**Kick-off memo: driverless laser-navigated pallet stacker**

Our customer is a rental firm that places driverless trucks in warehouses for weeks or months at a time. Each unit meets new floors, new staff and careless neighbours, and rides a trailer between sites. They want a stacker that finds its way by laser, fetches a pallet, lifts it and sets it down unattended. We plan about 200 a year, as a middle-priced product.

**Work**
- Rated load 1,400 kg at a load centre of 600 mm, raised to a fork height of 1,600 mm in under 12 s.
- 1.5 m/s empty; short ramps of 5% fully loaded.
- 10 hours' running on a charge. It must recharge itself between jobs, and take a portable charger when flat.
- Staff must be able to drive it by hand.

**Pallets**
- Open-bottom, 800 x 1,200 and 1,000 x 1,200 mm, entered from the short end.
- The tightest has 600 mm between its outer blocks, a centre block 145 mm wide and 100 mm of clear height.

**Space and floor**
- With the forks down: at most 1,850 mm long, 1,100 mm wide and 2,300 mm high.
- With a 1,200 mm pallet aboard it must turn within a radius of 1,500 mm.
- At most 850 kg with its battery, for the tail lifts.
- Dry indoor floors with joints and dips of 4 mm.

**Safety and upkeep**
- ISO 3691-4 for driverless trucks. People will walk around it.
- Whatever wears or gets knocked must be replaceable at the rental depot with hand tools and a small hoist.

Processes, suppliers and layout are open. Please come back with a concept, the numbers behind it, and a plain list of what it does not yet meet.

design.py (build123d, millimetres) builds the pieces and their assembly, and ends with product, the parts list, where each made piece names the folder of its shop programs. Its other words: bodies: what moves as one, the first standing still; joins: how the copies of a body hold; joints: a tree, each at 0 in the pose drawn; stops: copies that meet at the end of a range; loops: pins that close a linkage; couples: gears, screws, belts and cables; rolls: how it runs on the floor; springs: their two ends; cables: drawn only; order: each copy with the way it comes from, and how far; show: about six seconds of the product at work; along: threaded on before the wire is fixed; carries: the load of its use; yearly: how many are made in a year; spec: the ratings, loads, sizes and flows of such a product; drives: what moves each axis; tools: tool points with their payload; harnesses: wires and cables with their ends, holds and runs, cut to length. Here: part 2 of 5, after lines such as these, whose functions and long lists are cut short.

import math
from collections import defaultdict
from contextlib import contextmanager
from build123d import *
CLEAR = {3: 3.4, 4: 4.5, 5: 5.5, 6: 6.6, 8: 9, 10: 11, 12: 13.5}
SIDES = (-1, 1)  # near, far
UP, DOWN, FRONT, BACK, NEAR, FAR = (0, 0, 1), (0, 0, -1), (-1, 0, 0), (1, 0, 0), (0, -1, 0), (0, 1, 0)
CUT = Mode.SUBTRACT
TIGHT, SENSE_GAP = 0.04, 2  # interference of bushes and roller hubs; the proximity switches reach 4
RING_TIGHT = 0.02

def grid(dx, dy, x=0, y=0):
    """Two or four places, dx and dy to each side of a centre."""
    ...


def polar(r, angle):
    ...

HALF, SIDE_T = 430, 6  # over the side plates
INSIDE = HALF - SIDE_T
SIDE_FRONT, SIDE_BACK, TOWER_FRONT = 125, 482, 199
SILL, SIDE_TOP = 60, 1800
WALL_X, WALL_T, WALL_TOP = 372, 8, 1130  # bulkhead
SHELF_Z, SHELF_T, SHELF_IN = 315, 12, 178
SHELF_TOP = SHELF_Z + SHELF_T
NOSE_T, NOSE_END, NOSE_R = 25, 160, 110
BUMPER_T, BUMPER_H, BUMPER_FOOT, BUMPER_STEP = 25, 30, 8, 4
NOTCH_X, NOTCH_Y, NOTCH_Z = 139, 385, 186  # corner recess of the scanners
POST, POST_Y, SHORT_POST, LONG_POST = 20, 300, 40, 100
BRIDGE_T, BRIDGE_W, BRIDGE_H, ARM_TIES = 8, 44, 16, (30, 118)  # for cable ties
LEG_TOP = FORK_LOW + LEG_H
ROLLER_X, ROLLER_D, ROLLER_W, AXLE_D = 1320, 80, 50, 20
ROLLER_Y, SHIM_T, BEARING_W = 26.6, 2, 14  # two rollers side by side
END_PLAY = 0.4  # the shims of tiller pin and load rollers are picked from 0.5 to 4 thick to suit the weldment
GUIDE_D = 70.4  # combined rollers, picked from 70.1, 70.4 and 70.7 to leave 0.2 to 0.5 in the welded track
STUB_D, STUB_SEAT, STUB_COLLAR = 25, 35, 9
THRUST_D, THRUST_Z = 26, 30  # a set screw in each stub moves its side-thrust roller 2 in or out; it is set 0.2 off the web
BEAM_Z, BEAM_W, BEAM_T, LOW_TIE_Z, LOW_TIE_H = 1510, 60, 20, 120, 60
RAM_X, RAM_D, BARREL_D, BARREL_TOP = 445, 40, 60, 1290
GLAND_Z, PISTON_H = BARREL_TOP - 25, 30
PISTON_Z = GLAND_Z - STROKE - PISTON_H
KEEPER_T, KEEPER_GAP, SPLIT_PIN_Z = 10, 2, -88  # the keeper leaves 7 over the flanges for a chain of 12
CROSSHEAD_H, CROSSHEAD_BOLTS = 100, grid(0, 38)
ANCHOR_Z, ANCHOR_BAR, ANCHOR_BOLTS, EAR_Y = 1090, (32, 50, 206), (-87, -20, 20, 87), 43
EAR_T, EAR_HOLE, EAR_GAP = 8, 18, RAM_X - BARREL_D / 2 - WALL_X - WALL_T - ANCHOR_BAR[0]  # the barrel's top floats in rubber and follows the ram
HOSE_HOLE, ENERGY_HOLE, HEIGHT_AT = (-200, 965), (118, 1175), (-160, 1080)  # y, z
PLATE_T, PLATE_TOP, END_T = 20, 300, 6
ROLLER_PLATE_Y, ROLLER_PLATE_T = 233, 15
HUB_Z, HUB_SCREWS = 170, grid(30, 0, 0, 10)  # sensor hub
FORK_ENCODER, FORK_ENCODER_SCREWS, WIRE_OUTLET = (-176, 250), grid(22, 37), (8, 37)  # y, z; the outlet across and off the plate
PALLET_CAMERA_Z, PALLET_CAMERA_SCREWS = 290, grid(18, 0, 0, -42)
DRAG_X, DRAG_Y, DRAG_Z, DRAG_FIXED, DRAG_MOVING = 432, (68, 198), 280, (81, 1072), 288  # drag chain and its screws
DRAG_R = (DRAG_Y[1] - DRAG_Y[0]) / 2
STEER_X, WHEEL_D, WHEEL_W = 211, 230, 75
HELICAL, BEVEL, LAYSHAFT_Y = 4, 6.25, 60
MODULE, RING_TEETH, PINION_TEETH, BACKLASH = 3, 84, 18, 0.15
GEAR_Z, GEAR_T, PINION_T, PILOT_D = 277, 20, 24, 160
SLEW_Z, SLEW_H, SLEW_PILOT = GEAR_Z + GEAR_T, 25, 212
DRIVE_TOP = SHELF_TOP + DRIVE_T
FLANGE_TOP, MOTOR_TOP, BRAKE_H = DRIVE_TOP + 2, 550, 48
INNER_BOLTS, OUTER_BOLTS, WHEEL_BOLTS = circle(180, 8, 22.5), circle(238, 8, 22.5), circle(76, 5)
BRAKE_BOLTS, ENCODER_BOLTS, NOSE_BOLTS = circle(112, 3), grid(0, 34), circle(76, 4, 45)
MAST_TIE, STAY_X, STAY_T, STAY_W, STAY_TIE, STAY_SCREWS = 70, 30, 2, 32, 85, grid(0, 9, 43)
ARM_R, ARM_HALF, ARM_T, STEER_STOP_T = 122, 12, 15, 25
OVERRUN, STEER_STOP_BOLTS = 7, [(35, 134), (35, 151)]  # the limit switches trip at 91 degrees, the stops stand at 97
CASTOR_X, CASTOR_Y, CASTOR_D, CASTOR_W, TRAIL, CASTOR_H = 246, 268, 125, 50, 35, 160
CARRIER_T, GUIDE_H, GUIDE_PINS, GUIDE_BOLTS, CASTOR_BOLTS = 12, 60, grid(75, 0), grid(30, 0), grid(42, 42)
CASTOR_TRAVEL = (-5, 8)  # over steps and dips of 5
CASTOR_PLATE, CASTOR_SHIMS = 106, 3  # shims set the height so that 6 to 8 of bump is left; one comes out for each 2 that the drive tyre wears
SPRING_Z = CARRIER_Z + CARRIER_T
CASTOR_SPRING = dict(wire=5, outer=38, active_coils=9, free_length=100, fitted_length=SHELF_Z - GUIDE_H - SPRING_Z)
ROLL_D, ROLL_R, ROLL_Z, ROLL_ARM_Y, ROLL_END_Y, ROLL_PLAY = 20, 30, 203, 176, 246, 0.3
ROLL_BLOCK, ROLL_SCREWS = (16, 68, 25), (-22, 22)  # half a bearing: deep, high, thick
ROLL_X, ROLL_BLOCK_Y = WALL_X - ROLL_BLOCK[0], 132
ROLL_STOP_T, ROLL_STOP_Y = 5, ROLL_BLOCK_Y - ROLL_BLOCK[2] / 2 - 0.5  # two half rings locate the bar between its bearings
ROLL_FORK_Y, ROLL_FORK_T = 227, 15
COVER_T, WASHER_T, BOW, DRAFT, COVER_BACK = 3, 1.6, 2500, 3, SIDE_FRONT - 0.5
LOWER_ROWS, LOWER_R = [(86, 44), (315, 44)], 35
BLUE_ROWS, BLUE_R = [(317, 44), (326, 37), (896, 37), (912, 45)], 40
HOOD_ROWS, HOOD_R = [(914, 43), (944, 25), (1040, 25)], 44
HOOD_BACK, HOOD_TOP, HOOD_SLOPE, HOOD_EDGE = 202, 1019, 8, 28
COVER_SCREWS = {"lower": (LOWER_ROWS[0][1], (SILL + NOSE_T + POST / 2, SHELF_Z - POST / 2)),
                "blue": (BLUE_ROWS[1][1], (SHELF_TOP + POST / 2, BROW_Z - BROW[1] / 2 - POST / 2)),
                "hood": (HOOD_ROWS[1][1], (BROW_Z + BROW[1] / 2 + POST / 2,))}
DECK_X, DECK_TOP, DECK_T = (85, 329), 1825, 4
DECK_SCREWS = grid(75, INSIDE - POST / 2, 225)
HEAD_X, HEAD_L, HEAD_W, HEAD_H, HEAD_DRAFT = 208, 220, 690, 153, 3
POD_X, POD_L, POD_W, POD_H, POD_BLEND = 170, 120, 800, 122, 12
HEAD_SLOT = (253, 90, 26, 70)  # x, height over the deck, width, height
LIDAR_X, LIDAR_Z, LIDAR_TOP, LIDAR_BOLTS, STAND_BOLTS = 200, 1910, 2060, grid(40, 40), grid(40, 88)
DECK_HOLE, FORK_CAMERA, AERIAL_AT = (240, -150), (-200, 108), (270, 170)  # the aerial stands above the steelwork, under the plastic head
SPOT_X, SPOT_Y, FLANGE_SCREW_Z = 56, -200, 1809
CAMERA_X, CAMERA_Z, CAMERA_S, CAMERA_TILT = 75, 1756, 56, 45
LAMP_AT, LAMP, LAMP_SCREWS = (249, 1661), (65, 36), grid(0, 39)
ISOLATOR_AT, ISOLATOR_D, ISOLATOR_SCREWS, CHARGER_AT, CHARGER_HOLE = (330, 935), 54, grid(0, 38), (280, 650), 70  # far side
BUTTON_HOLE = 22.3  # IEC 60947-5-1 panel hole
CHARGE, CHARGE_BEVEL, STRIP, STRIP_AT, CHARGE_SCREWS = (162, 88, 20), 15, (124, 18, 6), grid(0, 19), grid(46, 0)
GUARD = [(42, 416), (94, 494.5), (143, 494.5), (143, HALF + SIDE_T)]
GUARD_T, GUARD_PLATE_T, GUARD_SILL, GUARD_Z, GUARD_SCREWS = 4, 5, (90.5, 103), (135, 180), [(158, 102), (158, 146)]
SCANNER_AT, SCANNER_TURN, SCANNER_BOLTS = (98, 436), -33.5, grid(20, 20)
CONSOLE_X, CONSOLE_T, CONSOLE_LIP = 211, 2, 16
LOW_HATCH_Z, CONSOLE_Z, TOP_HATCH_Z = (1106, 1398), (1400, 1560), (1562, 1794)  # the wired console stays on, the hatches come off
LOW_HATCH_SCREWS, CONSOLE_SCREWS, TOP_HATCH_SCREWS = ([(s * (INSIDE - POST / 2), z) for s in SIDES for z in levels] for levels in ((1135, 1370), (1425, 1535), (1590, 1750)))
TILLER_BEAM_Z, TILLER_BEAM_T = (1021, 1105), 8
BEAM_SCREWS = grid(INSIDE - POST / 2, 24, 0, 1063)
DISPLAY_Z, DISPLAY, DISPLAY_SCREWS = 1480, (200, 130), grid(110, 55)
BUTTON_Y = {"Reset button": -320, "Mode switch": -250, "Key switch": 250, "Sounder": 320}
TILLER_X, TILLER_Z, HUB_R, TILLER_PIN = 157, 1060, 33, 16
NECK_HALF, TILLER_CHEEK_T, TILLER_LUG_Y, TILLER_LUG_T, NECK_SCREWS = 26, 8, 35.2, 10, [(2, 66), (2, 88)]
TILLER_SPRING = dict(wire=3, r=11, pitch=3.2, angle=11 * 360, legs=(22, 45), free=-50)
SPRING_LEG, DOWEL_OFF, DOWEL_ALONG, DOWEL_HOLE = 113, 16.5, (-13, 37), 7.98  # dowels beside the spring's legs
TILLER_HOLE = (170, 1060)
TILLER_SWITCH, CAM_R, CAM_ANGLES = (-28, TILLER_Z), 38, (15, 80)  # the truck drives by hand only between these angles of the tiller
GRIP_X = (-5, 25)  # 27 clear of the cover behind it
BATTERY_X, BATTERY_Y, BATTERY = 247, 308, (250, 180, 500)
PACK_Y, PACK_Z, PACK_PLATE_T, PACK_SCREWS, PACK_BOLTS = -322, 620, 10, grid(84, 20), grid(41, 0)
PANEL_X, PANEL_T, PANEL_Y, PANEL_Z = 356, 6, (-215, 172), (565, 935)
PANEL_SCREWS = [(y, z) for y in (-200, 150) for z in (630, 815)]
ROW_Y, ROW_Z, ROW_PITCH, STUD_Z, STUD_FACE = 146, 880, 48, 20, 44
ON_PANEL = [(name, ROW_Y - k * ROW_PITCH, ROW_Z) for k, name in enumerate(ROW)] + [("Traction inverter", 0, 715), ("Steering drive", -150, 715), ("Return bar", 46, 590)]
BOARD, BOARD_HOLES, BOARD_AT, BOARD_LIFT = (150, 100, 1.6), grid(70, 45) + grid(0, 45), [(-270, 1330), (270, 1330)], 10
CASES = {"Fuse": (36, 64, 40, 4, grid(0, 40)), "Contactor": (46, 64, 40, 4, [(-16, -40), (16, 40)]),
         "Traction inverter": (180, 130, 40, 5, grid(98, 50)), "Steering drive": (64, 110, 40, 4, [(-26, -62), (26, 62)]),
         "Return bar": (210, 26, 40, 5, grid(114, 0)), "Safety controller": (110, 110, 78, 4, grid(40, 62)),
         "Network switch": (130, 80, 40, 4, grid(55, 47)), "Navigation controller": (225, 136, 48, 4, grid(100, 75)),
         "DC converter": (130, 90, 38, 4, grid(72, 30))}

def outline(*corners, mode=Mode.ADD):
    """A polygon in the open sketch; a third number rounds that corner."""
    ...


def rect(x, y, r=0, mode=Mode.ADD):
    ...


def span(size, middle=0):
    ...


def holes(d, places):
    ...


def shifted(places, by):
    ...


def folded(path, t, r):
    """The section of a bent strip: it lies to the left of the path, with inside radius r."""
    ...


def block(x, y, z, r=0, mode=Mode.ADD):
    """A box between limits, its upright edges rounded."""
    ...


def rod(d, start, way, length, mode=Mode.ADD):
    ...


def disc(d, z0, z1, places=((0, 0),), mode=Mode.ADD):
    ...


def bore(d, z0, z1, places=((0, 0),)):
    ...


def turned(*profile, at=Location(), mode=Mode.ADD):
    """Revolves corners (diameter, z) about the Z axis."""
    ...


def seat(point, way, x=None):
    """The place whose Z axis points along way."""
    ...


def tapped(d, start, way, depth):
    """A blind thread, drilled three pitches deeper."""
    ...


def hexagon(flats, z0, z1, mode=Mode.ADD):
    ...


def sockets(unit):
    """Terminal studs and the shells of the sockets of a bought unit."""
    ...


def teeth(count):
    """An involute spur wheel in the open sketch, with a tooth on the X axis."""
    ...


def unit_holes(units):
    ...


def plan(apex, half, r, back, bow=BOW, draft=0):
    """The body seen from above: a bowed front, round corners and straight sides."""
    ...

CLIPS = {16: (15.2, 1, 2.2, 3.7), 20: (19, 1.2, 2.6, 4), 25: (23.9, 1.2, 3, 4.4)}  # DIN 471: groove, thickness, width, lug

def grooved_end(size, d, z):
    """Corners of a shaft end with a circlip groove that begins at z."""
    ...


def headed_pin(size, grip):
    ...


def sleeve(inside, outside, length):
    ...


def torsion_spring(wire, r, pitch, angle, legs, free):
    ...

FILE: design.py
def make_ring_gear():
    with BuildPart() as gear:
        with BuildSketch():
            teeth(RING_TEETH)
            holes(PILOT_D, [(0, 0)])
            holes(CLEAR[8], INNER_BOLTS)
        extrude(amount=GEAR_T)
    return gear.part


def make_pinion():
    with BuildPart() as gear:
        with BuildSketch():
            teeth(PINION_TEETH)
            holes(16, [(0, 0)])
            rect((0, 10.3), span(5), mode=CUT)  # DIN 6885 keyway
        extrude(amount=PINION_T)
    return gear.part


def make_stop_arm():
    with BuildPart() as arm:
        with BuildSketch():
            Circle(100)
            outline((0, 0), polar(140, 148), polar(140, 212), mode=Mode.INTERSECT)
            rect((-ARM_R, -80), span(2 * ARM_HALF), 2)
            holes(152, [(0, 0)])
            holes(CLEAR[8], INNER_BOLTS[3:5])
        extrude(amount=ARM_T)
    return arm.part


def make_steering_stop():
    with BuildPart() as stop:
        with BuildSketch():
            outline((ARM_HALF, 108), (46, 108, 4), (46, 163, 4), (24, 163, 4), (24, 140, 3), (-14, 140, 3), (-14, ARM_R + 4, 3), (ARM_HALF, ARM_R + 4, 2))
            holes(CLEAR[8], STEER_STOP_BOLTS)
        extrude(amount=STEER_STOP_T)
        rod(12, (0, ARM_R, STEER_STOP_T / 2), FAR, 20, CUT)
    return stop.part


def make_cable_mast():  # carries the motor's cables
    with BuildPart() as mast:
        with BuildSketch():
            outline((-25, 0, 3), (25, 0, 3), (25, 20, 3), (10, 20, 3), (10, MAST_TIE + 12, 3), (-10, MAST_TIE + 12, 3), (-10, 20, 3), (-25, 20, 3))
            holes(CLEAR[5], grid(15, 0, 0, 10))
        extrude(amount=BRIDGE_T)
    return mast.part


def make_encoder_stay():  # carries the leads of encoder and brake, apart from the motor's
    with BuildPart() as stay:
        with BuildSketch(Plane.XZ):
            folded([(STAY_X, STAY_TIE + 12), (STAY_X, 0), (STAY_X + 20, 0)], STAY_T, STAY_T)
        extrude(amount=STAY_W / 2, both=True)
        for s in SIDES:
            block((STAY_X, STAY_X + STAY_T), span(18, s * STAY_W / 2), span(8, STAY_TIE), mode=CUT)  # notches for the cable tie
        bore(CLEAR[4], 0, STAY_T, STAY_SCREWS)
    return stay.part


# Castor suspension
def make_castor_guide():
    with BuildPart() as guide:
        block(span(195), span(45), (0, GUIDE_H))
        bore(23, 0, GUIDE_H, GUIDE_PINS)
        for x, y in GUIDE_BOLTS:
            tapped(10, (x, y, GUIDE_H), DOWN, 22)
    return guide.part


def make_castor_carrier():
    with BuildPart() as carrier:
        with BuildSketch():
            outline(*[(s * x, s * y, 8) for s in SIDES for x, y in ((-55, -55), (55, -55), (98, -20), (98, 20))])
            holes(8, CASTOR_BOLTS)
            holes(CLEAR[10], GUIDE_PINS)
        extrude(amount=CARRIER_T)
    return carrier.part


def make_castor_shim():
    with BuildPart() as shim:
        block(span(CASTOR_PLATE), span(CASTOR_PLATE), (0, SHIM_T), 8)
        bore(CLEAR[8], 0, SHIM_T, CASTOR_BOLTS)
    return shim.part


def make_roll_bar():
    arm = CASTOR_X - ROLL_X
    half = [(arm, ROLL_END_Y), (arm, ROLL_ARM_Y), (0, ROLL_ARM_Y)]
    with BuildPart() as bar:
        with BuildLine() as path:
            FilletPolyline(*[(x, -y) for x, y in half], *half[::-1], radius=ROLL_R)
        with BuildSketch(Plane((arm, -ROLL_END_Y, 0), z_dir=FAR)):
            Circle(ROLL_D / 2)
        sweep(path=path.line)
        chamfer(bar.faces().filter_by(GeomType.PLANE).edges(), 1)
    return bar.part


def make_roll_bar_stop():
    with BuildPart() as stop:
        with BuildSketch():
            Circle(ROLL_BLOCK[0] + 2)
            rect((-ROLL_D, 0), span(2 * ROLL_D), mode=Mode.INTERSECT)
            holes(ROLL_D, [(0, 0)])
        extrude(amount=ROLL_STOP_T)
    return stop.part


def make_roll_bar_block():
    deep, high, thick = ROLL_BLOCK
    with BuildPart() as bearing:
        with BuildSketch():
            rect((0, deep), span(high))
            holes(ROLL_D + ROLL_PLAY, [(0, 0)])
        extrude(amount=thick / 2, both=True)
        for y in ROLL_SCREWS:
            rod(CLEAR[8], (0, y, 0), BACK, deep, CUT)
    return bearing.part


def make_roll_bar_fork():  # the bar's end runs in it, greased
    half, slot = ROLL_Z - SPRING_Z, (ROLL_D + ROLL_PLAY) / 2
    with BuildPart() as fork:
        with BuildSketch():
            outline((-18, -half), (28, -half), (28, half, 8), (-18, half, 4), (-18, slot, 3), (slot + 2, slot, 8), (slot + 2, -slot, 8), (-18, -slot, 3))
        extrude(amount=ROLL_FORK_T)
    return fork.part


def make_guide_pin():
    shoulder = CASTOR_SPRING["fitted_length"] - CASTOR_TRAVEL[1]
    with BuildPart() as pin:
        turned((0, 0), (25, 0), (25, shoulder), (19.95, shoulder), *grooved_end(20, 19.95, SHELF_Z - SPRING_Z - CASTOR_TRAVEL[0]))
        tapped(10, (0, 0, 0), UP, 22)
    return pin.part


def make_castor_spring():
    return sleeve(CASTOR_SPRING["outer"] - 2 * CASTOR_SPRING["wire"], CASTOR_SPRING["outer"], CASTOR_SPRING["fitted_length"])


# Covers
def cover_body(rows, r, wall, back):
    """The solid inside a cover's skin, or a wall's depth under it."""
    slopes = [math.atan2(b[1] - a[1], b[0] - a[0]) for a, b in zip(rows, rows[1:])]
    knees = [polar(wall / math.cos((b - a) / 2), -math.degrees(a + b) / 2) for a, b in zip(slopes, slopes[1:])]
    inward = [(wall / math.cos(slopes[0]), 0), *knees, (wall / math.cos(slopes[-1]), 0)]
    with BuildPart(mode=Mode.PRIVATE) as body:
        loft([Pos(Z=z + dz) * plan(apex + dx, HALF - wall, r - wall, back, BOW - wall, DRAFT) for (z, apex), (dx, dz) in zip(rows, inward)], ruled=True)
    return body.part


def hood_body(wall, back, rows=HOOD_ROWS):
    roof = Plane(Pos(HOOD_BACK, 0, HOOD_TOP) * Rot(Y=-HOOD_SLOPE) * Pos(Z=-wall))
    with BuildPart(mode=Mode.PRIVATE) as body:
        add(cover_body(rows, HOOD_R, wall, back))
        split(bisect_by=roof, keep=Keep.BOTTOM)
        fillet(body.faces().sort_by(Axis.Z)[-1].edges().filter_by(lambda e: e.center().X < back - 1), HOOD_EDGE - wall)
    return body.part


def cover_seats(cover):
    """Where a cover's screws bear on its bowed front."""
    apex, levels = COVER_SCREWS[cover]
    turn = math.degrees(math.asin(POST_Y / BOW))
    return [Pos(apex + BOW, 0, z) * Rot(Z=-s * turn) * seat((-BOW, 0, 0), FRONT, NEAR) for z in levels for s in SIDES]


def screw_holes(d, seats):
    add([at * Solid.make_cylinder(d / 2, 10, Plane((0, 0, -7))) for at in seats], mode=CUT)


def make_lower_cover():
    with BuildPart() as cover:
        add(cover_body(LOWER_ROWS, LOWER_R, 0, COVER_BACK))
        add(cover_body(LOWER_ROWS, LOWER_R, COVER_T, COVER_BACK + 5), mode=CUT)
        with BuildSketch(Plane.YZ):
            for s in SIDES:
                rect(span(100, s * (NOTCH_Y + 50)), (0, NOTCH_Z + 4), 5)
        extrude(amount=SIDE_FRONT, mode=CUT)
        screw_holes(7, cover_seats("lower"))
    return cover.part


def make_front_cover():
    with BuildPart() as cover:
        add(cover_body(BLUE_ROWS, BLUE_R, 0, COVER_BACK))
        add(cover_body(BLUE_ROWS, BLUE_R, COVER_T, COVER_BACK + 5), mode=CUT)
        screw_holes(7, cover_seats("blue"))
    return cover.part


def make_hood():
    with BuildPart() as hood:
        add(hood_body(0, HOOD_BACK))
        add(hood_body(COVER_T, HOOD_BACK + 5), mode=CUT)
        for s in SIDES:
            block((COVER_BACK, HOOD_BACK + 5), span(20, s * (INSIDE + 9)), (900, HOOD_TOP + 5), mode=CUT)  # it passes between the side plates
        screw_holes(7, cover_seats("hood"))
    return hood.part


def head_body(wall, low):
    """The head with the pod at each end, standing on the deck."""
    lean = math.tan(math.radians(HEAD_DRAFT))
    lumps = []
    for x, long, wide, high, r, edge in ((HEAD_X, HEAD_L, HEAD_W, HEAD_H, 40, 12), (POD_X, POD_L, POD_W, POD_H, 32, 24)):
        with BuildPart(mode=Mode.PRIVATE) as lump:
            for z in (low, high - wall):
                inset = wall + z * lean
                with BuildSketch(Plane((x, 0, z))):
                    RectangleRounded(long - 2 * inset, wide - 2 * inset, r - inset)
            loft(ruled=True)
            fillet(lump.edges().group_by(Axis.Z)[-1], edge - wall)
        lumps.append(lump.part)
    body = (lumps[0] + lumps[1]).solid()
    return body.fillet(POD_BLEND + wall, [e for e in body.edges() if e.is_interior])


def head_seat(side, y, z):
    """A place on the head's front (-1) or back wall."""
    return Pos(HEAD_X + side * HEAD_L / 2, y) * Rot(Y=-side * HEAD_DRAFT) * seat((0, 0, z), (side, 0, 0), FAR)


HEAD_SEATS = [head_seat(side, y, 12.3) for side in SIDES for y in (-270, 270)]


def make_head_housing():
    x, z, wide, high = HEAD_SLOT
    with BuildPart() as head:
        add(head_body(0, 0.5))
        add(head_body(COVER_T, -5), mode=CUT)
        bore(75, HEAD_H - 10, HEAD_H + 1, [(LIDAR_X, 0)])
        with BuildSketch(Plane.XZ):
            rect(span(wide, x), span(high, z), 5)
        extrude(amount=HEAD_W, both=True, mode=CUT)
        screw_holes(7, HEAD_SEATS)
        screw_holes(BUTTON_HOLE, [head_seat(1, *FORK_CAMERA)])
    return head.part


def make_deck():
    (x0, x1), drop, bend, half = DECK_X, SIDE_TOP - DECK_TOP, 2 * DECK_T, INSIDE + 2 * DECK_T
    with BuildPart() as deck:
        with BuildSketch(Plane.XZ):
            folded([(x1, drop), (x1, 0), (x0, 0), (x0, drop)], DECK_T, DECK_T)
        extrude(amount=half - bend - 1, both=True)
        with BuildSketch(Plane.YZ.offset(x0 + bend + 1)):
            folded([(half, drop), (half, 0), (-half, 0), (-half, drop)], DECK_T, DECK_T)
        extrude(amount=x1 - x0 - 2 * bend - 2)
        bore(CLEAR[6], -DECK_T, 0, DECK_SCREWS)
        bore(4, -DECK_T, 0, shifted(STAND_BOLTS, (LIDAR_X, 0)))
        bore(32, -DECK_T, 0, [DECK_HOLE])
        bore(BUTTON_HOLE, -DECK_T, 0, [AERIAL_AT])
        for d, y in ((4, -15), (4, 15), (4, SPOT_Y - 15), (4, SPOT_Y + 15), (9, SPOT_Y)):
            rod(d, (x0, y, FLANGE_SCREW_Z - DECK_TOP), BACK, DECK_T, CUT)
    return deck.part


def make_lidar_stand():
    high = LIDAR_Z - DECK_TOP
    with BuildPart() as stand:
        with BuildSketch(Plane.YZ):
            folded([(-100, 0), (-65, 0), (-65, high - DECK_T), (65, high - DECK_T), (65, 0), (100, 0)], DECK_T, DECK_T)
        extrude(amount=55, both=True)
        bore(CLEAR[5], 0, high, LIDAR_BOLTS)
        bore(CLEAR[4], 0, high, STAND_BOLTS)
    return stand.part


def make_lamp_bracket():
    base = DECK_X[0] - SPOT_X
    with BuildPart() as bracket:
        with BuildSketch(Plane.XY.offset(-19)):
            folded([(-31, -32), (base, -32), (base, 32), (-31, 32)], 2, 2)
        extrude(amount=31)
        for d, y in ((CLEAR[4], -15), (CLEAR[4], 15), (9, 0)):
            rod(d, (base, y, 0), FRONT, 2, CUT)
        for d, x, z in ((CLEAR[5], 0, 0), (4.5, -23, 4), (4.5, -23, -11)):
            rod(d, (x, -32, z), FAR, 64, CUT)
    return bracket.part


CAMERA_BACK = Pos(CAMERA_X, 0, CAMERA_Z) * Rot(Y=CAMERA_TILT) * Pos(Z=CAMERA_S / 2)
CAMERA_BOLTS = grid(0, 15, 8)


def make_camera_bracket():
    toe, x = (CAMERA_BACK * Pos(18, 0)).position, DECK_X[0] - 4
    with BuildPart() as bracket:
        with BuildSketch(Plane.XZ):
            folded([(x, FLANGE_SCREW_Z + 9), (x, toe.Z + (toe.X - x) * math.tan(math.radians(CAMERA_TILT))), (toe.X, toe.Z)], 4, 4)
        extrude(amount=25, both=True)
        for s in SIDES:
            rod(CLEAR[4], (x, s * 15, FLANGE_SCREW_Z), BACK, 4, CUT)
        screw_holes(CLEAR[4], [CAMERA_BACK * Pos(u, v, 4) for u, v in CAMERA_BOLTS])
    return bracket.part


# Scanner guards, drawn for the far corner and turned over for the near one
def guard_band(high):
    with BuildPart() as band:
        with BuildSketch():
            folded(GUARD[::-1], GUARD_T, GUARD_T)
        extrude(amount=high)
    return band.part


def make_guard_hoop():
    return guard_band(GUARD_Z[1] - GUARD_Z[0])


def make_guard_sill():
    return guard_band(GUARD_SILL[1] - GUARD_SILL[0])


def make_guard_plate():  # roof and floor
    with BuildPart() as plate:
        with BuildSketch():
            outline(GUARD[0], (*GUARD[1], 2 * GUARD_T), (*GUARD[2], 2 * GUARD_T), (GUARD[3][0], 466, 10), (171, HALF + SIDE_T), (171, HALF + 0.5),
                    (NOTCH_X - 1, HALF + 0.5), (120, NOTCH_Y + 7, 5), (78, NOTCH_Y + 7, 5))
            with Locations(Pos(*SCANNER_AT) * Rot(Z=SCANNER_TURN)):
                holes(CLEAR[4], SCANNER_BOLTS)
        extrude(amount=GUARD_PLATE_T)
    return plate.part


def make_guard_foot():
    with BuildPart() as foot:
        with BuildSketch():
            rect((NOTCH_X, 171), (GUARD_SILL[0], GUARD_Z[1]))
            holes(CLEAR[6], GUARD_SCREWS)
        extrude(amount=SIDE_T)
    return foot.part


# Charging contacts
def make_charging_block():
    long, high, thick = CHARGE
    with BuildPart() as insulator:
        block(span(long), span(high), (0, thick))
        chamfer(insulator.edges().group_by(Axis.Z)[-1], CHARGE_BEVEL)
        for _, y in STRIP_AT:
            block(span(STRIP[0] + 0.4), span(STRIP[1] + 0.4, y), (thick - STRIP[2] + 1, thick), 3.5, CUT)
        bore(13, 0, thick, STRIP_AT)
        bore(CLEAR[6], 0, thick, CHARGE_SCREWS)
        bore(13, 10, thick, CHARGE_SCREWS)
    return insulator.part


def make_charging_strip():
    long, wide, thick = STRIP
    with BuildPart() as strip:
        block(span(long), span(wide), (0, thick), 3.5)
        turned((0, 0), (CLEAR[6], 0), (CLEAR[6], thick - 3.45), (13.5, thick), (0, thick), mode=CUT)
    return strip.part


def make_charging_post():  # its spigot bears on the strip
    spigot = STRIP[2] - CHARGE[2] - 1
    with BuildPart() as terminal:
        turned((0, spigot), (12.8, spigot), (12.8, 0), (16, 0), (16, 30), (6.2, 30), (6.2, 33), (8, 33), (8, 43), (6, 44), (0, 44))
        tapped(6, (0, 0, spigot), UP, 16)
        rod(4, (0, -8, 20), FAR, 16, CUT)  # a bar holds it against the spanner
    return terminal.part


# Console and tiller
def make_console():
    low, top = CONSOLE_Z
    with BuildPart() as console:
        with BuildSketch(Plane.YZ):
            folded([(low, CONSOLE_LIP), (low, 0), (top, 0), (top, CONSOLE_LIP)], CONSOLE_T, CONSOLE_T)
        extrude(amount=INSIDE - 1, both=True)
        block(span(DISPLAY[0] - 20), span(DISPLAY[1] - 20, DISPLAY_Z), (0, CONSOLE_T), 3, CUT)
        bore(CLEAR[4], 0, CONSOLE_T, shifted(DISPLAY_SCREWS, (0, DISPLAY_Z)))
        bore(BUTTON_HOLE, 0, CONSOLE_T, [(y, DISPLAY_Z) for y in BUTTON_Y.values()])
        bore(7, 0, CONSOLE_T, CONSOLE_SCREWS)
    return console.part


def hatch(heights, fixings, vents):
    with BuildPart() as sheet:
        with BuildSketch():
            rect(span(2 * INSIDE - 4), heights, 3)
            holes(7, fixings)
            with Locations(*[(y, vents + dz) for y in (-270, 270) for dz in (-15, 0, 15)]):
                SlotOverall(120, 6, mode=CUT)  # vents
        extrude(amount=CONSOLE_T)
    return sheet.part


def make_low_hatch():
    return hatch(LOW_HATCH_Z, LOW_HATCH_SCREWS, 1175)


def make_top_hatch():
    return hatch(TOP_HATCH_Z, TOP_HATCH_SCREWS, 1705)


def make_tiller_beam():
    with BuildPart() as beam:
        with BuildSketch():
            rect(span(2 * INSIDE - 2), TILLER_BEAM_Z, 3)
            holes(7, BEAM_SCREWS)
            holes(BUTTON_HOLE, [TILLER_HOLE])
            holes(12, [TILLER_SWITCH])
        extrude(amount=TILLER_BEAM_T)
    return beam.part


STOP_DOWEL, SPRING_DOWEL = (tuple(Vector(along, -DOWEL_OFF).rotate(Axis.Z, SPRING_LEG))[:2] for along in DOWEL_ALONG)


def make_tiller_lug():
    with BuildPart() as lug:
        with BuildSketch():
            Circle(HUB_R)
            rect((0, CONSOLE_X - TILLER_BEAM_T - TILLER_X), span(2 * HUB_R))
            holes(TILLER_PIN + 0.2, [(0, 0)])
            holes(DOWEL_HOLE, [STOP_DOWEL])
        extrude(amount=TILLER_LUG_T)
    return lug.part


def make_tiller_cheek():
    r, start = math.hypot(*STOP_DOWEL), math.degrees(math.atan2(STOP_DOWEL[1], STOP_DOWEL[0]))
    with BuildPart() as cheek:
        with BuildSketch():
            Circle(CAM_R)
            outline((0, 0), *[polar(2 * CAM_R, -a) for a in CAM_ANGLES], mode=Mode.INTERSECT)  # cam of the tiller switch
            Circle(HUB_R)
            rect((-12, 16), (0, 100), 5)
            SlotArc(Edge.make_three_point_arc(*[polar(r, start - a) for a in (0.5, 45, 89.5)]), 8.4, mode=CUT)  # its ends are the stops
            holes(TILLER_PIN + 2, [(0, 0)])
            holes(DOWEL_HOLE, [SPRING_DOWEL])
            holes(CLEAR[6], NECK_SCREWS)
        extrude(amount=TILLER_CHEEK_T)
    return cheek.part


def make_tiller_pin():
    return headed_pin(TILLER_PIN, 2 * (TILLER_LUG_Y + TILLER_LUG_T) + SHIM_T + END_PLAY)


def make_tiller_spring():
    return torsion_spring(**TILLER_SPRING)


# Electrics
def make_pack_plate():
    with BuildPart() as plate:
        block(span(194), span(70), (0, PACK_PLATE_T), 6)
        bore(CLEAR[8], 0, PACK_PLATE_T, PACK_SCREWS)
        for x, y in PACK_BOLTS:
            turned((0, 0), (22.5, 0), (CLEAR[10], 5.75), (CLEAR[10], PACK_PLATE_T), (0, PACK_PLATE_T), at=Pos(x, y), mode=CUT)
    return plate.part


def make_power_panel():
    with BuildPart() as panel:
        with BuildSketch():
            rect(PANEL_Y, PANEL_Z, 6)
            holes(7, PANEL_SCREWS)
            unit_holes(ON_PANEL)
        extrude(amount=PANEL_T)
    return panel.part


def copper_bar(*pitches):
    with BuildPart() as bar:
        block((-12, pitches[-1] * ROW_PITCH + 12), span(22), (0, 3), 3)
        bore(8.5, 0, 3, [(k * ROW_PITCH, 0) for k in pitches])
    return bar.part


def make_bus_bar():
    return copper_bar(0, 1, 2, 3)


def make_link_bar():
    return copper_bar(0, 1)


def make_inverter_bar():
    return copper_bar(0, 2)


def make_io_board():
    with BuildPart() as board:
        block(span(BOARD[0]), span(BOARD[1]), (0, BOARD[2]))
        bore(3.2, 0, BOARD[2], BOARD_HOLES)
    return board.part


# Standard parts
def make_screw(kind):
    standard, size = kind.split(" M")
    d, length = map(int, size.split("x"))
    tip = [(0, -length), (d - 1, -length), (d, 0.5 - length)]
    with BuildPart() as screw:
        if standard == "ISO4762":
            head = {3: 5.5, 4: 7, 5: 8.5, 6: 10, 8: 13, 10: 16, 12: 18}[d]
            turned(*tip, (d, 0), (head, 0), (head, 0.9 * d), (0.9 * head, d), (0, d))
            hexagon(0.8 * d, 0.45 * d, d, CUT)
        elif standard == "ISO7380":
            head = {3: 5.7, 4: 7.6, 5: 9.5, 6: 10.5, 8: 14}[d]
            turned(*tip, (d, 0), (head, 0), (head, 0.08 * d), (0.9 * head, 0.22 * d), (0.8 * d, 0.55 * d), (0, 0.55 * d))
            hexagon(0.6 * d, 0.22 * d, d, CUT)
        elif standard == "ISO10642":
            turned(*tip, (d, -0.62 * d), (2.24 * d, 0), (0, 0))
            hexagon(0.6 * d, -0.44 * d, 0, CUT)
        else:
            turned(*tip, (d, 0), (0, 0))
            hexagon(0.5 * d, -0.65 * d, 0, CUT)
    return screw.part


def nut(d, flats, high):
    with BuildPart() as part:
        hexagon(flats, 0, high)
        turned((d, 0), (flats, 0), (1.16 * flats, 0.06 * flats), (1.16 * flats, high - 0.06 * flats), (flats, high), (d, high), mode=Mode.INTERSECT)
    return part.part


def circlip(size):
    groove, t, wide, lug = CLIPS[size]
    with BuildPart() as ring:
        with BuildSketch():
            with Locations((0, 0.2 * wide)):
                Circle(groove / 2 + 0.8 * wide)
            rect(span(11.6), (-groove / 2 - lug + 1, 0), 1)
            holes(groove, [(0, 0)])
            rect(span(3.6), (-size, 0), mode=CUT)
        extrude(amount=t)
    return ring.part


def make_e_clip():
    with BuildPart() as clip:
        turned((6, 0), (12, 0), (12, 0.7), (6, 0.7))
        block((0, 7), span(5.2), (0, 0.7), mode=CUT)
    return clip.part


SPLIT_PIN_OPENED_D = 2.8  # diameter over both legs
SPLIT_PIN_OPENED_L = 20  # length from the eye's foot to the end of the short leg
SPLIT_PIN_OPENED_C = 5.6  # width of the eye
SPLIT_PIN_OPENED_B = 6.4  # height of the eye
SPLIT_PIN_OPENED_A = 3.2  # the long leg beyond the short one
SPLIT_PIN_OPENED_PIN = 12  # diameter of the pin or bolt that it goes through
SPLIT_PIN_OPENED_OPEN = 60  # angle by which each leg is bent

def make_split_pin_opened_pin():
    gap = 0.01 * SPLIT_PIN_OPENED_D  # half the play between the legs
    r = (SPLIT_PIN_OPENED_C - SPLIT_PIN_OPENED_D) / 2 + gap  # inside of the eye
    h = SPLIT_PIN_OPENED_B - SPLIT_PIN_OPENED_C / 2  # its centre
    r_foot = (h * h + gap * gap - r * r) / (2 * (r - gap))
    x, z = (r_foot + gap) * r / (r_foot + r), r_foot * h / (r_foot + r)
    with BuildPart() as pin:
        for side, length in ((1, SPLIT_PIN_OPENED_L + SPLIT_PIN_OPENED_A), (-1, SPLIT_PIN_OPENED_L)):
            with BuildSketch() as section:  # half-round wire, the flat inside
                Circle(SPLIT_PIN_OPENED_D / 2)
                with Locations((side * (gap - SPLIT_PIN_OPENED_D), 0)):
                    Rectangle(2 * SPLIT_PIN_OPENED_D, 2 * SPLIT_PIN_OPENED_D, mode=Mode.SUBTRACT)
            bend, turn = SPLIT_PIN_OPENED_D, math.radians(SPLIT_PIN_OPENED_OPEN)
            x_bent, z_bent = side * (gap + bend - bend * math.cos(turn)), -SPLIT_PIN_OPENED_PIN - bend * math.sin(turn)
            tail = length - SPLIT_PIN_OPENED_PIN - bend * turn
            with BuildLine(Plane.XZ) as leg:
                Line((side * gap, 0), (side * gap, -SPLIT_PIN_OPENED_PIN))
                TangentArc((side * gap, -SPLIT_PIN_OPENED_PIN), (x_bent, z_bent), tangent=(0, -1))
                Line((x_bent, z_bent), (x_bent + side * tail * math.sin(turn), z_bent - tail * math.cos(turn)))
            sweep(section.sketch, path=leg.line)
        with BuildLine(Plane.XZ) as eye_line:
            foot = TangentArc((-gap, 0), (-x, z), tangent=(0, 1))
            eye = TangentArc((-x, z), (x, z), tangent=foot % 1)
            TangentArc((x, z), (gap, 0), tangent=eye % 1)
        sweep(section.sketch, path=eye_line.line)
    return pin.part


SPRING_PIN_D = 5  # nominal diameter: that of the drilled hole
SPRING_PIN_L = 40  # length
SPRING_PIN_WALL = 1  # wall thickness
SPRING_PIN_CHAMFER = 1  # length of the tapered ends
SPRING_PIN_SLOT = 0.6  # slot width, fitted


def make_spring_pin_pin():
    with BuildPart() as pin:
        with Locations((0, 0, -SPRING_PIN_L / 2)):
            Cylinder(SPRING_PIN_D / 2, SPRING_PIN_L)
            chamfer(pin.edges().filter_by(GeomType.CIRCLE), SPRING_PIN_CHAMFER, 0.5 * SPRING_PIN_WALL)
            Cylinder(SPRING_PIN_D / 2 - SPRING_PIN_WALL, SPRING_PIN_L, mode=Mode.SUBTRACT)
        with Locations((0, -SPRING_PIN_D / 2, -SPRING_PIN_L / 2)):
            Box(SPRING_PIN_SLOT, SPRING_PIN_D, SPRING_PIN_L, mode=Mode.SUBTRACT)
    return pin.part


def make_drive_dowel():
    with BuildPart() as dowel:
        turned((0, 0), (6.4, 0), (8.01, 0.8), (8.01, 29.2), (6.4, 30), (0, 30))
    return dowel.part


def make_eye_bolt():
    with BuildPart() as bolt:
        turned((0, -13), (6.5, -13), (8, -12.2), (8, 0), (20, 0), (20, 3), (6, 6), (0, 6))
        with Locations(Pos(Z=18) * Rot(X=90)):
            Torus(14, 4)
    return bolt.part


def make_key():
    with BuildPart() as key:
        block((5, 10), span(5), (1, 23))
    return key.part


def make_tiller_bush():
    with BuildPart() as bush:
        turned((16.02, -11), (18 + TIGHT, -11), (18 + TIGHT, 0), (24, 0), (24, 1), (16.02, 1))
    return bush.part


def grommet(wall, hole=32, inside=24, lip=2):
    with BuildPart() as ring:
        turned((inside, -lip), (hole + 3, -lip), (hole + 3, 0), (hole, 0), (hole, wall), (hole + 3, wall), (hole + 3, wall + lip), (inside, wall + lip))
    return ring.part


def make_board_standoff():
    with BuildPart() as standoff:
        hexagon(5.5, 0, BOARD_LIFT)
        disc(3, -5, 0)
        bore(3, 3, BOARD_LIFT)
    return standoff.part


# Wheels and rollers
def make_load_roller():
    half = ROLLER_W / 2
    with BuildPart() as roller:
        side = [(40, half - BEARING_W), (47 - RING_TIGHT, half - BEARING_W), (47 - RING_TIGHT, half), (ROLLER_D - 2, half), (ROLLER_D, half - 1)]
        turned(*side, *[(d, -z) for d, z in side[::-1]])
    return roller.part


def make_guide_roller_hub():
    with BuildPart() as hub:
        turned((STUB_SEAT, STUB_COLLAR), (48, STUB_COLLAR), (48, 15), (54, 15), (54, 26), (48, 26), (48, 34), (42, 37), (THRUST_D, 37), (THRUST_D, 29), (STUB_SEAT, 29))
    return hub.part


def make_thrust_roller():
    with BuildPart() as carrier:
        disc(THRUST_D - 0.06, THRUST_Z, THRUST_Z + 7.5)
        rod(9, (-8, 0, THRUST_Z + 5.3), BACK, 16)
    return carrier.part


def make_guide_roller():
    with BuildPart() as ring:
        turned((48.1, 9.5), (GUIDE_D - 3, 9.5), (GUIDE_D, 11), (GUIDE_D, 30.5), (GUIDE_D - 3, 32), (48.1, 32), (48.1, 26.05), (54.1, 26.05), (54.1, 14.95), (48.1, 14.95))
    return ring.part


def make_castor_plate():
    with BuildPart() as plate:
        block(span(CASTOR_PLATE), span(CASTOR_PLATE), (-6, 0), 8)
        turned((0, -6), (50, -6), (50, -14), (60, -14), (60, -20), (0, -20))
        bore(CLEAR[8], -6, 0, CASTOR_BOLTS)
    return plate.part


def make_castor_fork():
    axle = CASTOR_D / 2 - CASTOR_H
    with BuildPart() as fork:
        turned((50.1, -6.1), (78, -6.1), (78, -27), (0, -27), (0, -20.1), (60.1, -20.1), (60.1, -13.9), (50.1, -13.9))
        for s in SIDES:
            with BuildSketch(Plane.XZ.offset(s * (CASTOR_W / 2 + 3.5))):
                outline((-24, -22), (-TRAIL - 22, axle - 16, 10), (-TRAIL + 14, axle - 16, 10), (24, -40), (24, -22))
            extrude(amount=2.5, both=True)
        rod(20, (-TRAIL, -CASTOR_W / 2 - 8, axle), FAR, CASTOR_W + 16)
    return fork.part


def make_castor_wheel():
    half = CASTOR_W / 2
    with BuildPart() as wheel:
        side = [(20.1, half + 0.8), (45, half + 0.8), (52, 12), (88, 12), (94, half), (CASTOR_D - 5, half), (CASTOR_D, half - 3)]
        turned(*side, *[(d, -z) for d, z in side[::-1]])
    return wheel.part


def make_drive_wheel():
    half = WHEEL_W / 2
    with BuildPart() as wheel:
        turned((40.1, 10), (160, 10), (165, -half), (WHEEL_D - 8, -half), (WHEEL_D, 4 - half), (WHEEL_D, half - 4), (WHEEL_D - 8, half), (165, half), (160, 22), (40.1, 22))
        bore(CLEAR[10], 10, 22, WHEEL_BOLTS)
    return wheel.part


AXLE = seat((0, 0, WHEEL_D / 2), NEAR, BACK)


def make_gearbox():
    with BuildPart() as case:
        turned((0, 234), (222, 234), (230, 240), (230, GEAR_Z), (PILOT_D - 0.05, GEAR_Z), (PILOT_D - 0.05, SLEW_Z + 7), (PILOT_D - 2, SLEW_Z + 8), (0, SLEW_Z + 8))
        turned((0, -4), (78, -4), (90, -43), (160, -43), (160, -92), (140, -100), (0, -100), at=AXLE)
        block(span(100), (43, 98), (WHEEL_D / 2, 236), 14)
        turned((0, 0), (40.1, 0), (40.1, -48), (144, -48), (144, -88), (40.1, -88), (40.1, -96.1), (0, -96.1), at=AXLE, mode=CUT)  # oil bath
        turned((0, 155), (24.1, 155), (24.1, 239.9), (99, 239.9), (99, 256.1), (0, 256.1), at=Pos(0, LAYSHAFT_Y), mode=CUT)
        turned((0, 239.9), (30.1, 239.9), (30.1, 296.1), (22, 296.1), (22, SLEW_Z + 8), (0, SLEW_Z + 8), mode=CUT)
        bore(8, GEAR_Z - 20, GEAR_Z, INNER_BOLTS)
    return case.part


def make_gearbox_axle():
    with BuildPart() as axle:
        turned((0, 18), (38, 18), (40, 17), (40, 10), (100, 10), (100, -3.9), (40, -3.9), (40, -76), (96, -76), (96, -70), (138, -72), (138, -86), (40, -86), (40, -96), (0, -96))
        bore(10, -4, 10, WHEEL_BOLTS)
    return axle.part


def make_gearbox_layshaft():
    with BuildPart() as shaft:
        turned((0, 163), (19, 163), (23, 184), (24, 188), (24, 240), (95.5, 240), (95.5, 256), (0, 256))
    return shaft.part


def make_gearbox_pinion():
    with BuildPart() as pinion:
        turned((0, 240), (23.5, 240), (23.5, 258), (30, 258), (30, 296), (0, 296))
        hexagon(16, 270, 296, CUT)  # spline
    return pinion.part


def make_slewing_inner_ring():
    with BuildPart() as ring:
        turned((PILOT_D, 0), (204, 0), (204, 10), (214, 15), (204, 20), (204, SLEW_H), (PILOT_D, SLEW_H))
        bore(CLEAR[8], 0, SLEW_H, INNER_BOLTS)
    return ring.part


def make_slewing_outer_ring():
    top = SHELF_TOP - SLEW_Z
    with BuildPart() as ring:
        turned((204.1, 5), (260, 5), (260, top), (SLEW_PILOT - 0.1, top), (SLEW_PILOT - 0.1, top + 3), (SLEW_PILOT - 2, top + 4), (204.1, top + 4), (204.1, 20.05), (214.2, 15), (204.1, 9.95))
        bore(8, 5, top, OUTER_BOLTS)
    return ring.part


def make_traction_motor():
    foot = SLEW_Z + SLEW_H
    with BuildPart() as stator:
        turned((25.1, foot - 8), (PILOT_D - 2, foot - 8), (PILOT_D - 0.05, foot - 7), (PILOT_D - 0.05, foot), (200, foot), (200, FLANGE_TOP), (140, FLANGE_TOP),
               *[(d, z + dz) for z in range(375, 470, 12) for d, dz in ((140, 0), (150, 1), (150, 4), (140, 5))], (140, MOTOR_TOP), (25.1, MOTOR_TOP),
               (25.1, MOTOR_TOP - 20), (120, MOTOR_TOP - 20), (120, 500), (81, 500), (81, 380), (120, 380), (120, FLANGE_TOP), (25.1, FLANGE_TOP))
        block((-92, -62), span(42), (484, 516), 3)  # terminal board
        block((-92, -88), span(56), (488, 512))
        block((-74, -61), span(50), (MOTOR_TOP - 22, MOTOR_TOP))
        sockets("Traction motor")
        bore(CLEAR[8], foot, FLANGE_TOP, INNER_BOLTS)
        bore(6, MOTOR_TOP - 15, MOTOR_TOP, BRAKE_BOLTS)
        for s in SIDES:
            rod(5, (-74, s * 15, MOTOR_TOP - 10), BACK, 12, CUT)
    return stator.part


def make_traction_rotor():
    with BuildPart() as rotor:
        turned((0, 296), (20, 296), (20, 308), (25, 308), (25, FLANGE_TOP + 0.1), (32, FLANGE_TOP + 0.1), (32, 380), (80, 380), (80, 500), (32, 500),
               (32, MOTOR_TOP - 20.1), (25, MOTOR_TOP - 20.1), (25, MOTOR_TOP), (10, MOTOR_TOP), (10, MOTOR_TOP + BRAKE_H + 16), (0, MOTOR_TOP + BRAKE_H + 16))
        hexagon(16, 272, 296)
        hexagon(16, MOTOR_TOP, MOTOR_TOP + 14)
    return rotor.part


def make_brake():
    with BuildPart() as magnet:
        turned((30, 0), (127, 0), (127, BRAKE_H), (24, BRAKE_H), (24, 13.2), (98, 13.2), (98, 3.8), (30, 3.8))
        bore(CLEAR[6], 0, BRAKE_H, BRAKE_BOLTS)
        bore(4, BRAKE_H - 10, BRAKE_H, ENCODER_BOLTS + STAY_SCREWS)
    return magnet.part


def make_brake_disc():
    with BuildPart() as lining:
        disc(96, 4, 13)
        hexagon(16, 4, 13, CUT)
    return lining.part


def make_motor_encoder():
    with BuildPart() as case:
        block(span(14), span(80), (0, 3), 5)
        disc(56, 0, 24)
        turned((0, 0), (12, 0), (12, 3.9), (30.2, 3.9), (30.2, 14.1), (12, 14.1), (12, 19), (0, 19), mode=CUT)
        bore(CLEAR[4], 0, 3, ENCODER_BOLTS)
        rod(4, (0, 0, 9), BACK, 28, CUT)  # for the set screw's key
    return case.part


def make_encoder_ring():
    with BuildPart() as ring:
        turned((10.02, 0), (30, 0), (30, 10), (10.02, 10))
        rod(3, (0, 0, 5), BACK, 15, CUT)
    return ring.part


SHAFT_END = GEAR_Z + (GEAR_T - PINION_T) / 2 - DRIVE_TOP  # underside of the pinions, from the drive plate's top


def nosed_unit(unit, *body):
    """A flanged unit whose bearing nose reaches down through the drive plate."""
    low = SHAFT_END + PINION_T + 2
    with BuildPart() as case:
        turned((20.1, low), (38, low), (39.95, low + 1), (39.95, 0), (90, 0), (90, 8), *body, (0, 20.1), (30.1, 20.1), (30.1, 9.9), (20.1, 9.9))
        bore(CLEAR[5], 0, 8, NOSE_BOLTS)
        sockets(unit)
    return case.part


def make_steering_gearmotor():
    return nosed_unit("Steering gearmotor", (62, 8), (62, 72), (56, 72), (56, 78), (62, 78), (62, 182), (56, 185), (0, 185))


def make_steering_encoder():
    return nosed_unit("Steering encoder", (58, 8), (58, 60), (54, 62), (0, 62))


def keyed_shaft():
    with BuildPart() as shaft:
        turned((0, 0.5), (15, 0.5), (15.98, 1), (15.98, PINION_T), (20, PINION_T), (20, 10 - SHAFT_END), (30, 10 - SHAFT_END), (30, 20 - SHAFT_END), (0, 20 - SHAFT_END))
        block((5, 10), span(5), (1, 23), mode=CUT)
        bore(6, 0, 16)
    return shaft.part


# Hydraulics
def make_lift_cylinder():
    with BuildPart() as barrel:
        turned((0, LEG_TOP - 15), (18, LEG_TOP - 15), (20, LEG_TOP - 14), (20, LEG_TOP), (36, LEG_TOP), (BARREL_D, LEG_TOP + 2), (BARREL_D, BARREL_TOP), (0, BARREL_TOP))
        block((-BARREL_D / 2, EAR_T - BARREL_D / 2), span(2 * EAR_Y + 30), span(40, ANCHOR_Z))  # ears
        block(span(24), (-52, -20), (LEG_TOP + 6, LEG_TOP + 30))  # hose-burst valve
        rod(12, (0, -40, LEG_TOP + 20), UP, HOSE_HOLE[1] - LEG_TOP - 20)  # feed pipe
        block(span(24), (-56, -27), span(24, HOSE_HOLE[1]))  # G3/8 port
        turned((0, PISTON_Z), (50, PISTON_Z), (50, GLAND_Z), (RAM_D + 0.1, GLAND_Z), (RAM_D + 0.1, BARREL_TOP), (0, BARREL_TOP), mode=CUT)
        bore(44, LEG_TOP + 20, PISTON_Z)
        for s in SIDES:
            rod(EAR_HOLE, (-BARREL_D / 2, s * EAR_Y, ANCHOR_Z), BACK, EAR_T, CUT)
    return barrel.part


def make_lift_ram():
    top = BEAM_Z - CROSSHEAD_H
    with BuildPart() as ram:
        turned((0, PISTON_Z), (49.9, PISTON_Z), (49.9, PISTON_Z + PISTON_H), (RAM_D, PISTON_Z + PISTON_H), (RAM_D, top), (19.95, top), (19.95, top + 15), (18, top + 16), (0, top + 16))
    return ram.part


def make_chain_anchor():
    with BuildPart() as anchor:
        turned((0, -95), (10, -95), (12, -94), (12, 0), (0, 0))
        block(span(16), span(24), (0, 30), 2)
        for s in SIDES:
            block(span(16), span(4.4, s * 4.6), (12, 30), mode=CUT)
        rod(4.5, (0, -14, 22), FAR, 28)  # chain pin
        rod(3.2, (0, -6, SPLIT_PIN_Z), FAR, 12, CUT)
    return anchor.part


def make_power_pack():
    upright = seat((0, 0, 78), FAR)
    with BuildPart() as pack:
        block(span(130), span(70), (0, 156), 4)  # manifold
        turned((0, -265), (130, -265), (150, -255), (150, -45), (124, -35), (0, -35), at=upright)  # tank
        turned((0, 35), (125, 35), (125, 190), (128, 190), (128, 221), (120, 225), (0, 225), at=upright)  # motor
        rod(36, (25, 0, 156), UP, 55)  # lowering valve
        rod(20, (-35, 0, 156), UP, 27)  # G3/8 elbow
        rod(19, (-35, 0, 172), FAR, 40)
        rod(30, (0, -70, 150), UP, 22)  # filler
        sockets("Power pack")
        bore(10, 0, 20, PACK_BOLTS)
    return pack.part


# Supply, controls and sensors
def make_battery():
    with BuildPart() as battery:
        block(span(BATTERY[0]), span(BATTERY[1]), (0, BATTERY[2]))
        fillet(battery.edges(), 5)
        sockets("Battery")
    return battery.part


def make_isolator():
    with BuildPart() as isolator:
        disc(ISOLATOR_D, -40, 14)
        block(span(62), span(90), (0, 4), 16)
        block(span(12), span(52), (14, 30), 4)  # handle
        sockets("Isolator")
        bore(CLEAR[5], 0, 4, ISOLATOR_SCREWS)
    return isolator.part


def cased_unit(unit):
    wide, high, deep, size, places = CASES[unit]
    with BuildPart() as case:
        block(span(wide), span(high), (0, deep), 4)
        block(span(max(wide, 2 * places[-1][0] + 12)), span(max(high, 2 * places[-1][1] + 12)), (0, 4), 4)
        if unit in ("Navigation controller", "DC converter"):
            for y in range(-36, 30, 9):
                block(span(wide), span(4, y), (deep - 6, deep), mode=CUT)  # fins
        sockets(unit)
        bore(CLEAR[size], 0, 4, places)
    return case.part


def threaded_sensor(length):
    with BuildPart() as sensor:
        turned((0, -length - 6), (5, -length - 6), (7, -length), (10, -length), (12, 1 - length), (12, -0.5), (11, 0), (0, 0))
    return sensor.part


def panel_unit(*face, plate=None, ports="Panel unit"):
    """A unit for a 22.3 panel hole, with a socket behind."""
    with BuildPart() as unit:
        turned((0, -30), (21, -30), (22, -29.5), (22, 0), *face)
        if plate:
            block(span(plate[0]), span(plate[1]), (0, 4), 2)
        sockets(ports)
    return unit.part


def make_stop_button():
    return panel_unit((29.5, 0), (29.5, 11), (18, 11), (18, 2), (0, 2))


def make_stop_button_head():
    with BuildPart() as head:
        turned((0, 7), (18, 7), (18, 17), (38, 19), (42, 22), (42, 30), (36, 34), (20, 36), (0, 36))
    return head.part


def make_dock_link():
    body = panel_unit((22, 1), (0, 1), plate=(58, 40))
    with BuildPart() as link:
        add(body)
        for x, y in grid(24, 15):  # sunk heads of the face plate's screws
            bore(6, 2.5, 4, [(x, y)])
            turned((0, 2.5), (5, 2.5), (5, 3.2), (3, 3.9), (1.5, 3.9), (1.5, 3), (0, 3), at=Pos(x, y))
    return link.part


def make_service_socket():
    return panel_unit((28, 0), (28, 4), (14, 4), (14, -8), (0, -8))


def make_tiller_socket():
    return panel_unit((28, 0), (28, 3), (12, 3), (12, 12), (0, 12))


def make_mode_switch():
    return panel_unit((29.5, 0), (29.5, 10), (18, 12), (18, 20), (0, 20))


def make_key_switch():
    return panel_unit((29.5, 0), (29.5, 8), (16, 8), (16, 10), (0, 10))


def make_reset_button():
    return panel_unit((29.5, 0), (29.5, 10), (23, 10), (23, 8), (0, 8))


def make_sounder():
    return panel_unit((42, 0), (42, 10), (36, 14), (8, 14), (8, 6), (0, 6))


def make_aerial():
    return panel_unit((48, 0), (48, 8), (32, 16), (28, 66), (22, 70), (0, 70), ports="Aerial")


def make_fork_camera():  # watches the raised load and the rack
    return panel_unit((62, 0), (62, 16), (56, 22), (36, 22), (32, 17), (0, 17))


def make_pallet_camera():  # its window is flush with the carriage's face
    with BuildPart() as camera:
        block(span(80), (-24, 44), (-24, PLATE_T - 4), 5)
        block(span(74), span(38), (0, PLATE_T), 6)
        bore(18, PLATE_T - 2, PLATE_T, grid(20, 0))  # lens and lamp
        block(span(56), (-52, 0), (-4, 0), 4)
        sockets("Pallet camera")
        bore(CLEAR[5], -4, 0, PALLET_CAMERA_SCREWS)
    return camera.part


def make_side_lamp():
    with BuildPart() as lamp:
        with BuildSketch(Plane.XY.offset(-SIDE_T)):
            SlotOverall(*LAMP, rotation=90)
        extrude(amount=SIDE_T + 6)
        fillet(lamp.edges().group_by(Axis.Z)[-1], 4)
        with BuildSketch(Plane.XY.offset(6)):
            SlotOverall(LAMP[0] - 20, LAMP[1] - 20, rotation=90)
            SlotOverall(LAMP[0] - 24, LAMP[1] - 24, rotation=90, mode=CUT)
        extrude(amount=-1, mode=CUT)  # rim of the inner lens
        block(span(44), span(92), (-20, -SIDE_T), 12)
        sockets("Side lamp")
        bore(3, -16, -SIDE_T, LAMP_SCREWS)
    return lamp.part


def make_sonar():
    with BuildPart() as sonar:
        block(span(56), span(30), (-22, -SIDE_T), 8)
        for x, y in grid(12.5, 0):
            turned((0, -SIDE_T), (19, -SIDE_T), (19, 2), (12, 2), (12, -2), (0, -2), at=Pos(x, y))
        sockets("Sonar")
    return sonar.part


def make_corner_scanner():
    with BuildPart() as scanner:
        block(span(56), span(56), (-45, 0), 8)
        sockets("Corner scanner")
        bore(4, -9, 0, SCANNER_BOLTS)
    return scanner.part


def make_scanner_window():
    with BuildPart() as window:
        turned((0, -45), (50, -45), (38, -80), (0, -80))
    return window.part


def make_lidar():
    with BuildPart() as lidar:
        block(span(106), span(106), (0, 58), 12)
        sockets("Lidar")
        bore(5, 0, 12, LIDAR_BOLTS)
    return lidar.part


def make_lidar_turret():
    top = LIDAR_TOP - LIDAR_Z
    with BuildPart() as turret:
        turned((0, 58), (55, 58), (55, top - 14), (72, top - 12), (72, top - 6), (58, top), (0, top))
    return turret.part


def make_depth_camera():
    with BuildPart() as camera:
        block(span(CAMERA_S), span(90), (-CAMERA_S, 0))
        fillet(camera.edges().filter_by(Axis.Y).group_by(Axis.Z)[-1], 9)
        with BuildSketch(Plane.XY.offset(10 - CAMERA_S)):
            Rectangle(CAMERA_S, 90)
            Rectangle(CAMERA_S - 2, 88, mode=CUT)
        extrude(amount=1.5, mode=CUT)  # seam of the bezel
        block(span(CAMERA_S - 16), span(74), (-CAMERA_S, 2 - CAMERA_S), 8, CUT)
        disc(18, -CAMERA_S, 2 - CAMERA_S, grid(0, 22))
        sockets("Depth camera")
        bore(4, -9, 0, CAMERA_BOLTS)
    return camera.part


def make_spot_lamp():
    with BuildPart() as lamp:
        turned((0, -33), (30, -31), (48, -26), (48, 10), (36, 19), (0, 22))
        rod(14, (0, -30, 0), FAR, 60)
        for s in SIDES:
            rod(5, (0, s * 30, 0), (0, -s, 0), 12, CUT)
    return lamp.part


def make_display():
    with BuildPart() as display:
        block(span(DISPLAY[0]), span(DISPLAY[1]), (-34, 0), 4)
        block(span(DISPLAY[0] + 34), span(DISPLAY[1]), (-10, 0), 4)
        sockets("Display")
        bore(4, -10, 0, DISPLAY_SCREWS)
    return display.part


def make_height_encoder():
    with BuildPart() as encoder:
        block(span(60), span(60), (0, 70), 6)
        rod(12, (0, 30, 50), FAR, 14)
        sockets("Height encoder")
        bore(5, 0, 12, grid(22, 22))
    return encoder.part


def make_fork_encoder():
    with BuildPart() as encoder:
        block(span(60), span(86), (0, 4), 4)
        block(span(60), span(60), (0, 50), 6)
        rod(12, (WIRE_OUTLET[0], -30, WIRE_OUTLET[1]), NEAR, 14)
        bore(CLEAR[5], 0, 4, FORK_ENCODER_SCREWS)
    return encoder.part


def make_drag_chain():
    (near, far), (y, z), bar = DRAG_Y, DRAG_FIXED, WALL_X + WALL_T + ANCHOR_BAR[0]
    with BuildPart() as chain:
        block((bar, bar + 3), span(10, y), (z - 20, z + 5))  # fixed end
        block((bar, DRAG_X), (near, y + 5), (z - 20, z - 6))
        for half, mode in ((7, Mode.ADD), (5, CUT)):
            with BuildSketch(Plane.YZ.offset(DRAG_X)):
                with Locations((near + DRAG_R, DRAG_Z)):
                    Circle(DRAG_R + half)
                    Circle(DRAG_R - half, mode=CUT)
                rect((near - half, far + half), (DRAG_Z, z), mode=CUT)
                rect(span(2 * half, near), (DRAG_Z, z - 6))
            extrude(amount=half + 1, both=True, mode=mode)
        rod(CLEAR[4], (bar, y, z), BACK, 3, CUT)
    return chain.part


def make_drag_chain_end():
    far, plate, high = DRAG_Y[1], ROLLER_PLATE_Y - ROLLER_PLATE_T, span(16, DRAG_MOVING)
    with BuildPart() as end:
        block((DRAG_X - 8, DRAG_X + 18), (plate - 3, plate), high)
        block(span(16, DRAG_X), (far - 7, plate), high)
        block(span(12, DRAG_X), span(10, far), high, mode=CUT)
        rod(CLEAR[4], (DRAG_X + 13, plate, DRAG_MOVING), NEAR, 3, CUT)
    return end.part


def make_wire_end():
    with BuildPart() as end:
        disc(6, 0, 10)
        hexagon(10, -14, 0)
    return end.part


def make_sensor_hub():
    with BuildPart() as hub:
        block(span(100), span(64), (0, 22), 5)
        sockets("Sensor hub")
        bore(CLEAR[5], 0, 22, HUB_SCREWS)
        bore(10, 4, 22, HUB_SCREWS)
    return hub.part


def make_tiller_head():
    with BuildPart() as head:
        with BuildSketch(Plane.YZ.offset(GRIP_X[0])):
            outline((-172, 104, 24), (172, 104, 24), (192, 182, 24), (-192, 182, 24))
            for s in SIDES:
                outline((s * 42, 118, 10), (s * 158, 118, 10), (s * 168, 158, 10), (s * 42, 158, 10), mode=CUT)  # loops of 120 x 40 for gloved hands
        extrude(amount=GRIP_X[1] - GRIP_X[0])
        fillet(head.edges().filter_by(Plane.YZ), 6)
        block((-12, 22), span(2 * NECK_HALF), (54, 114), 3)
        for x, z in NECK_SCREWS:
            rod(6, (x, -NECK_HALF, z), FAR, 2 * NECK_HALF, CUT)
    return head.part


def make_belly_button():
    with BuildPart() as button:
        block((-21, GRIP_X[0]), span(70), (160, 185), 3)
    return button.part


def make_bumper():
    nose = BUMPER_T - BUMPER_FOOT
    with BuildPart() as bumper:
        extrude(Pos(Z=BUMPER_STEP) * plan(0, HALF + BUMPER_T, NOSE_R + BUMPER_T, SIDE_BACK), BUMPER_H - 2 * BUMPER_STEP)
        fillet(bumper.edges().filter_by(Axis.Z).group_by(Axis.X)[-1], 18)
        fillet(bumper.edges().filter_by(Plane.XY), 9)
        extrude(plan(nose, HALF + BUMPER_FOOT, NOSE_R + BUMPER_FOOT, SIDE_BACK + 1, BOW - nose), BUMPER_H)  # foot of the profile
        extrude(plan(BUMPER_T, HALF, NOSE_R, SIDE_BACK + 5, BOW - BUMPER_T), BUMPER_H, mode=CUT)
    return bumper.part


# Parts list
PIECES, PLACES, BODIES, JOINS, STEPS = {}, defaultdict(list), defaultdict(list, chassis=[]), [], [[]]
S235, S355, S690, C45, DC01 = "mild steel S235", "structural steel S355", "structural steel S690QL", "steel C45", "steel DC01"
COAT, COVER, BLUE, YELLOW, BLACK, ZINC = "#333333 paint", "#333333 plastic", "#1430b4 plastic", "#b8860b plastic", "black plastic", "zinc steel"


def made(material, finish, names, **more):
    for name in names.split(", "):
        PIECES[name] = {"folder": name.lower().replace(" ", "_"), "material": material, "finish": finish, **more}


def bought(name, what, finish, grams, material="steel", threads=(), **more):
    PIECES[name] = {"bought": what, "finish": finish, "material": material, "grams": grams, **({"threads": list(threads)} if threads else {}), **more}
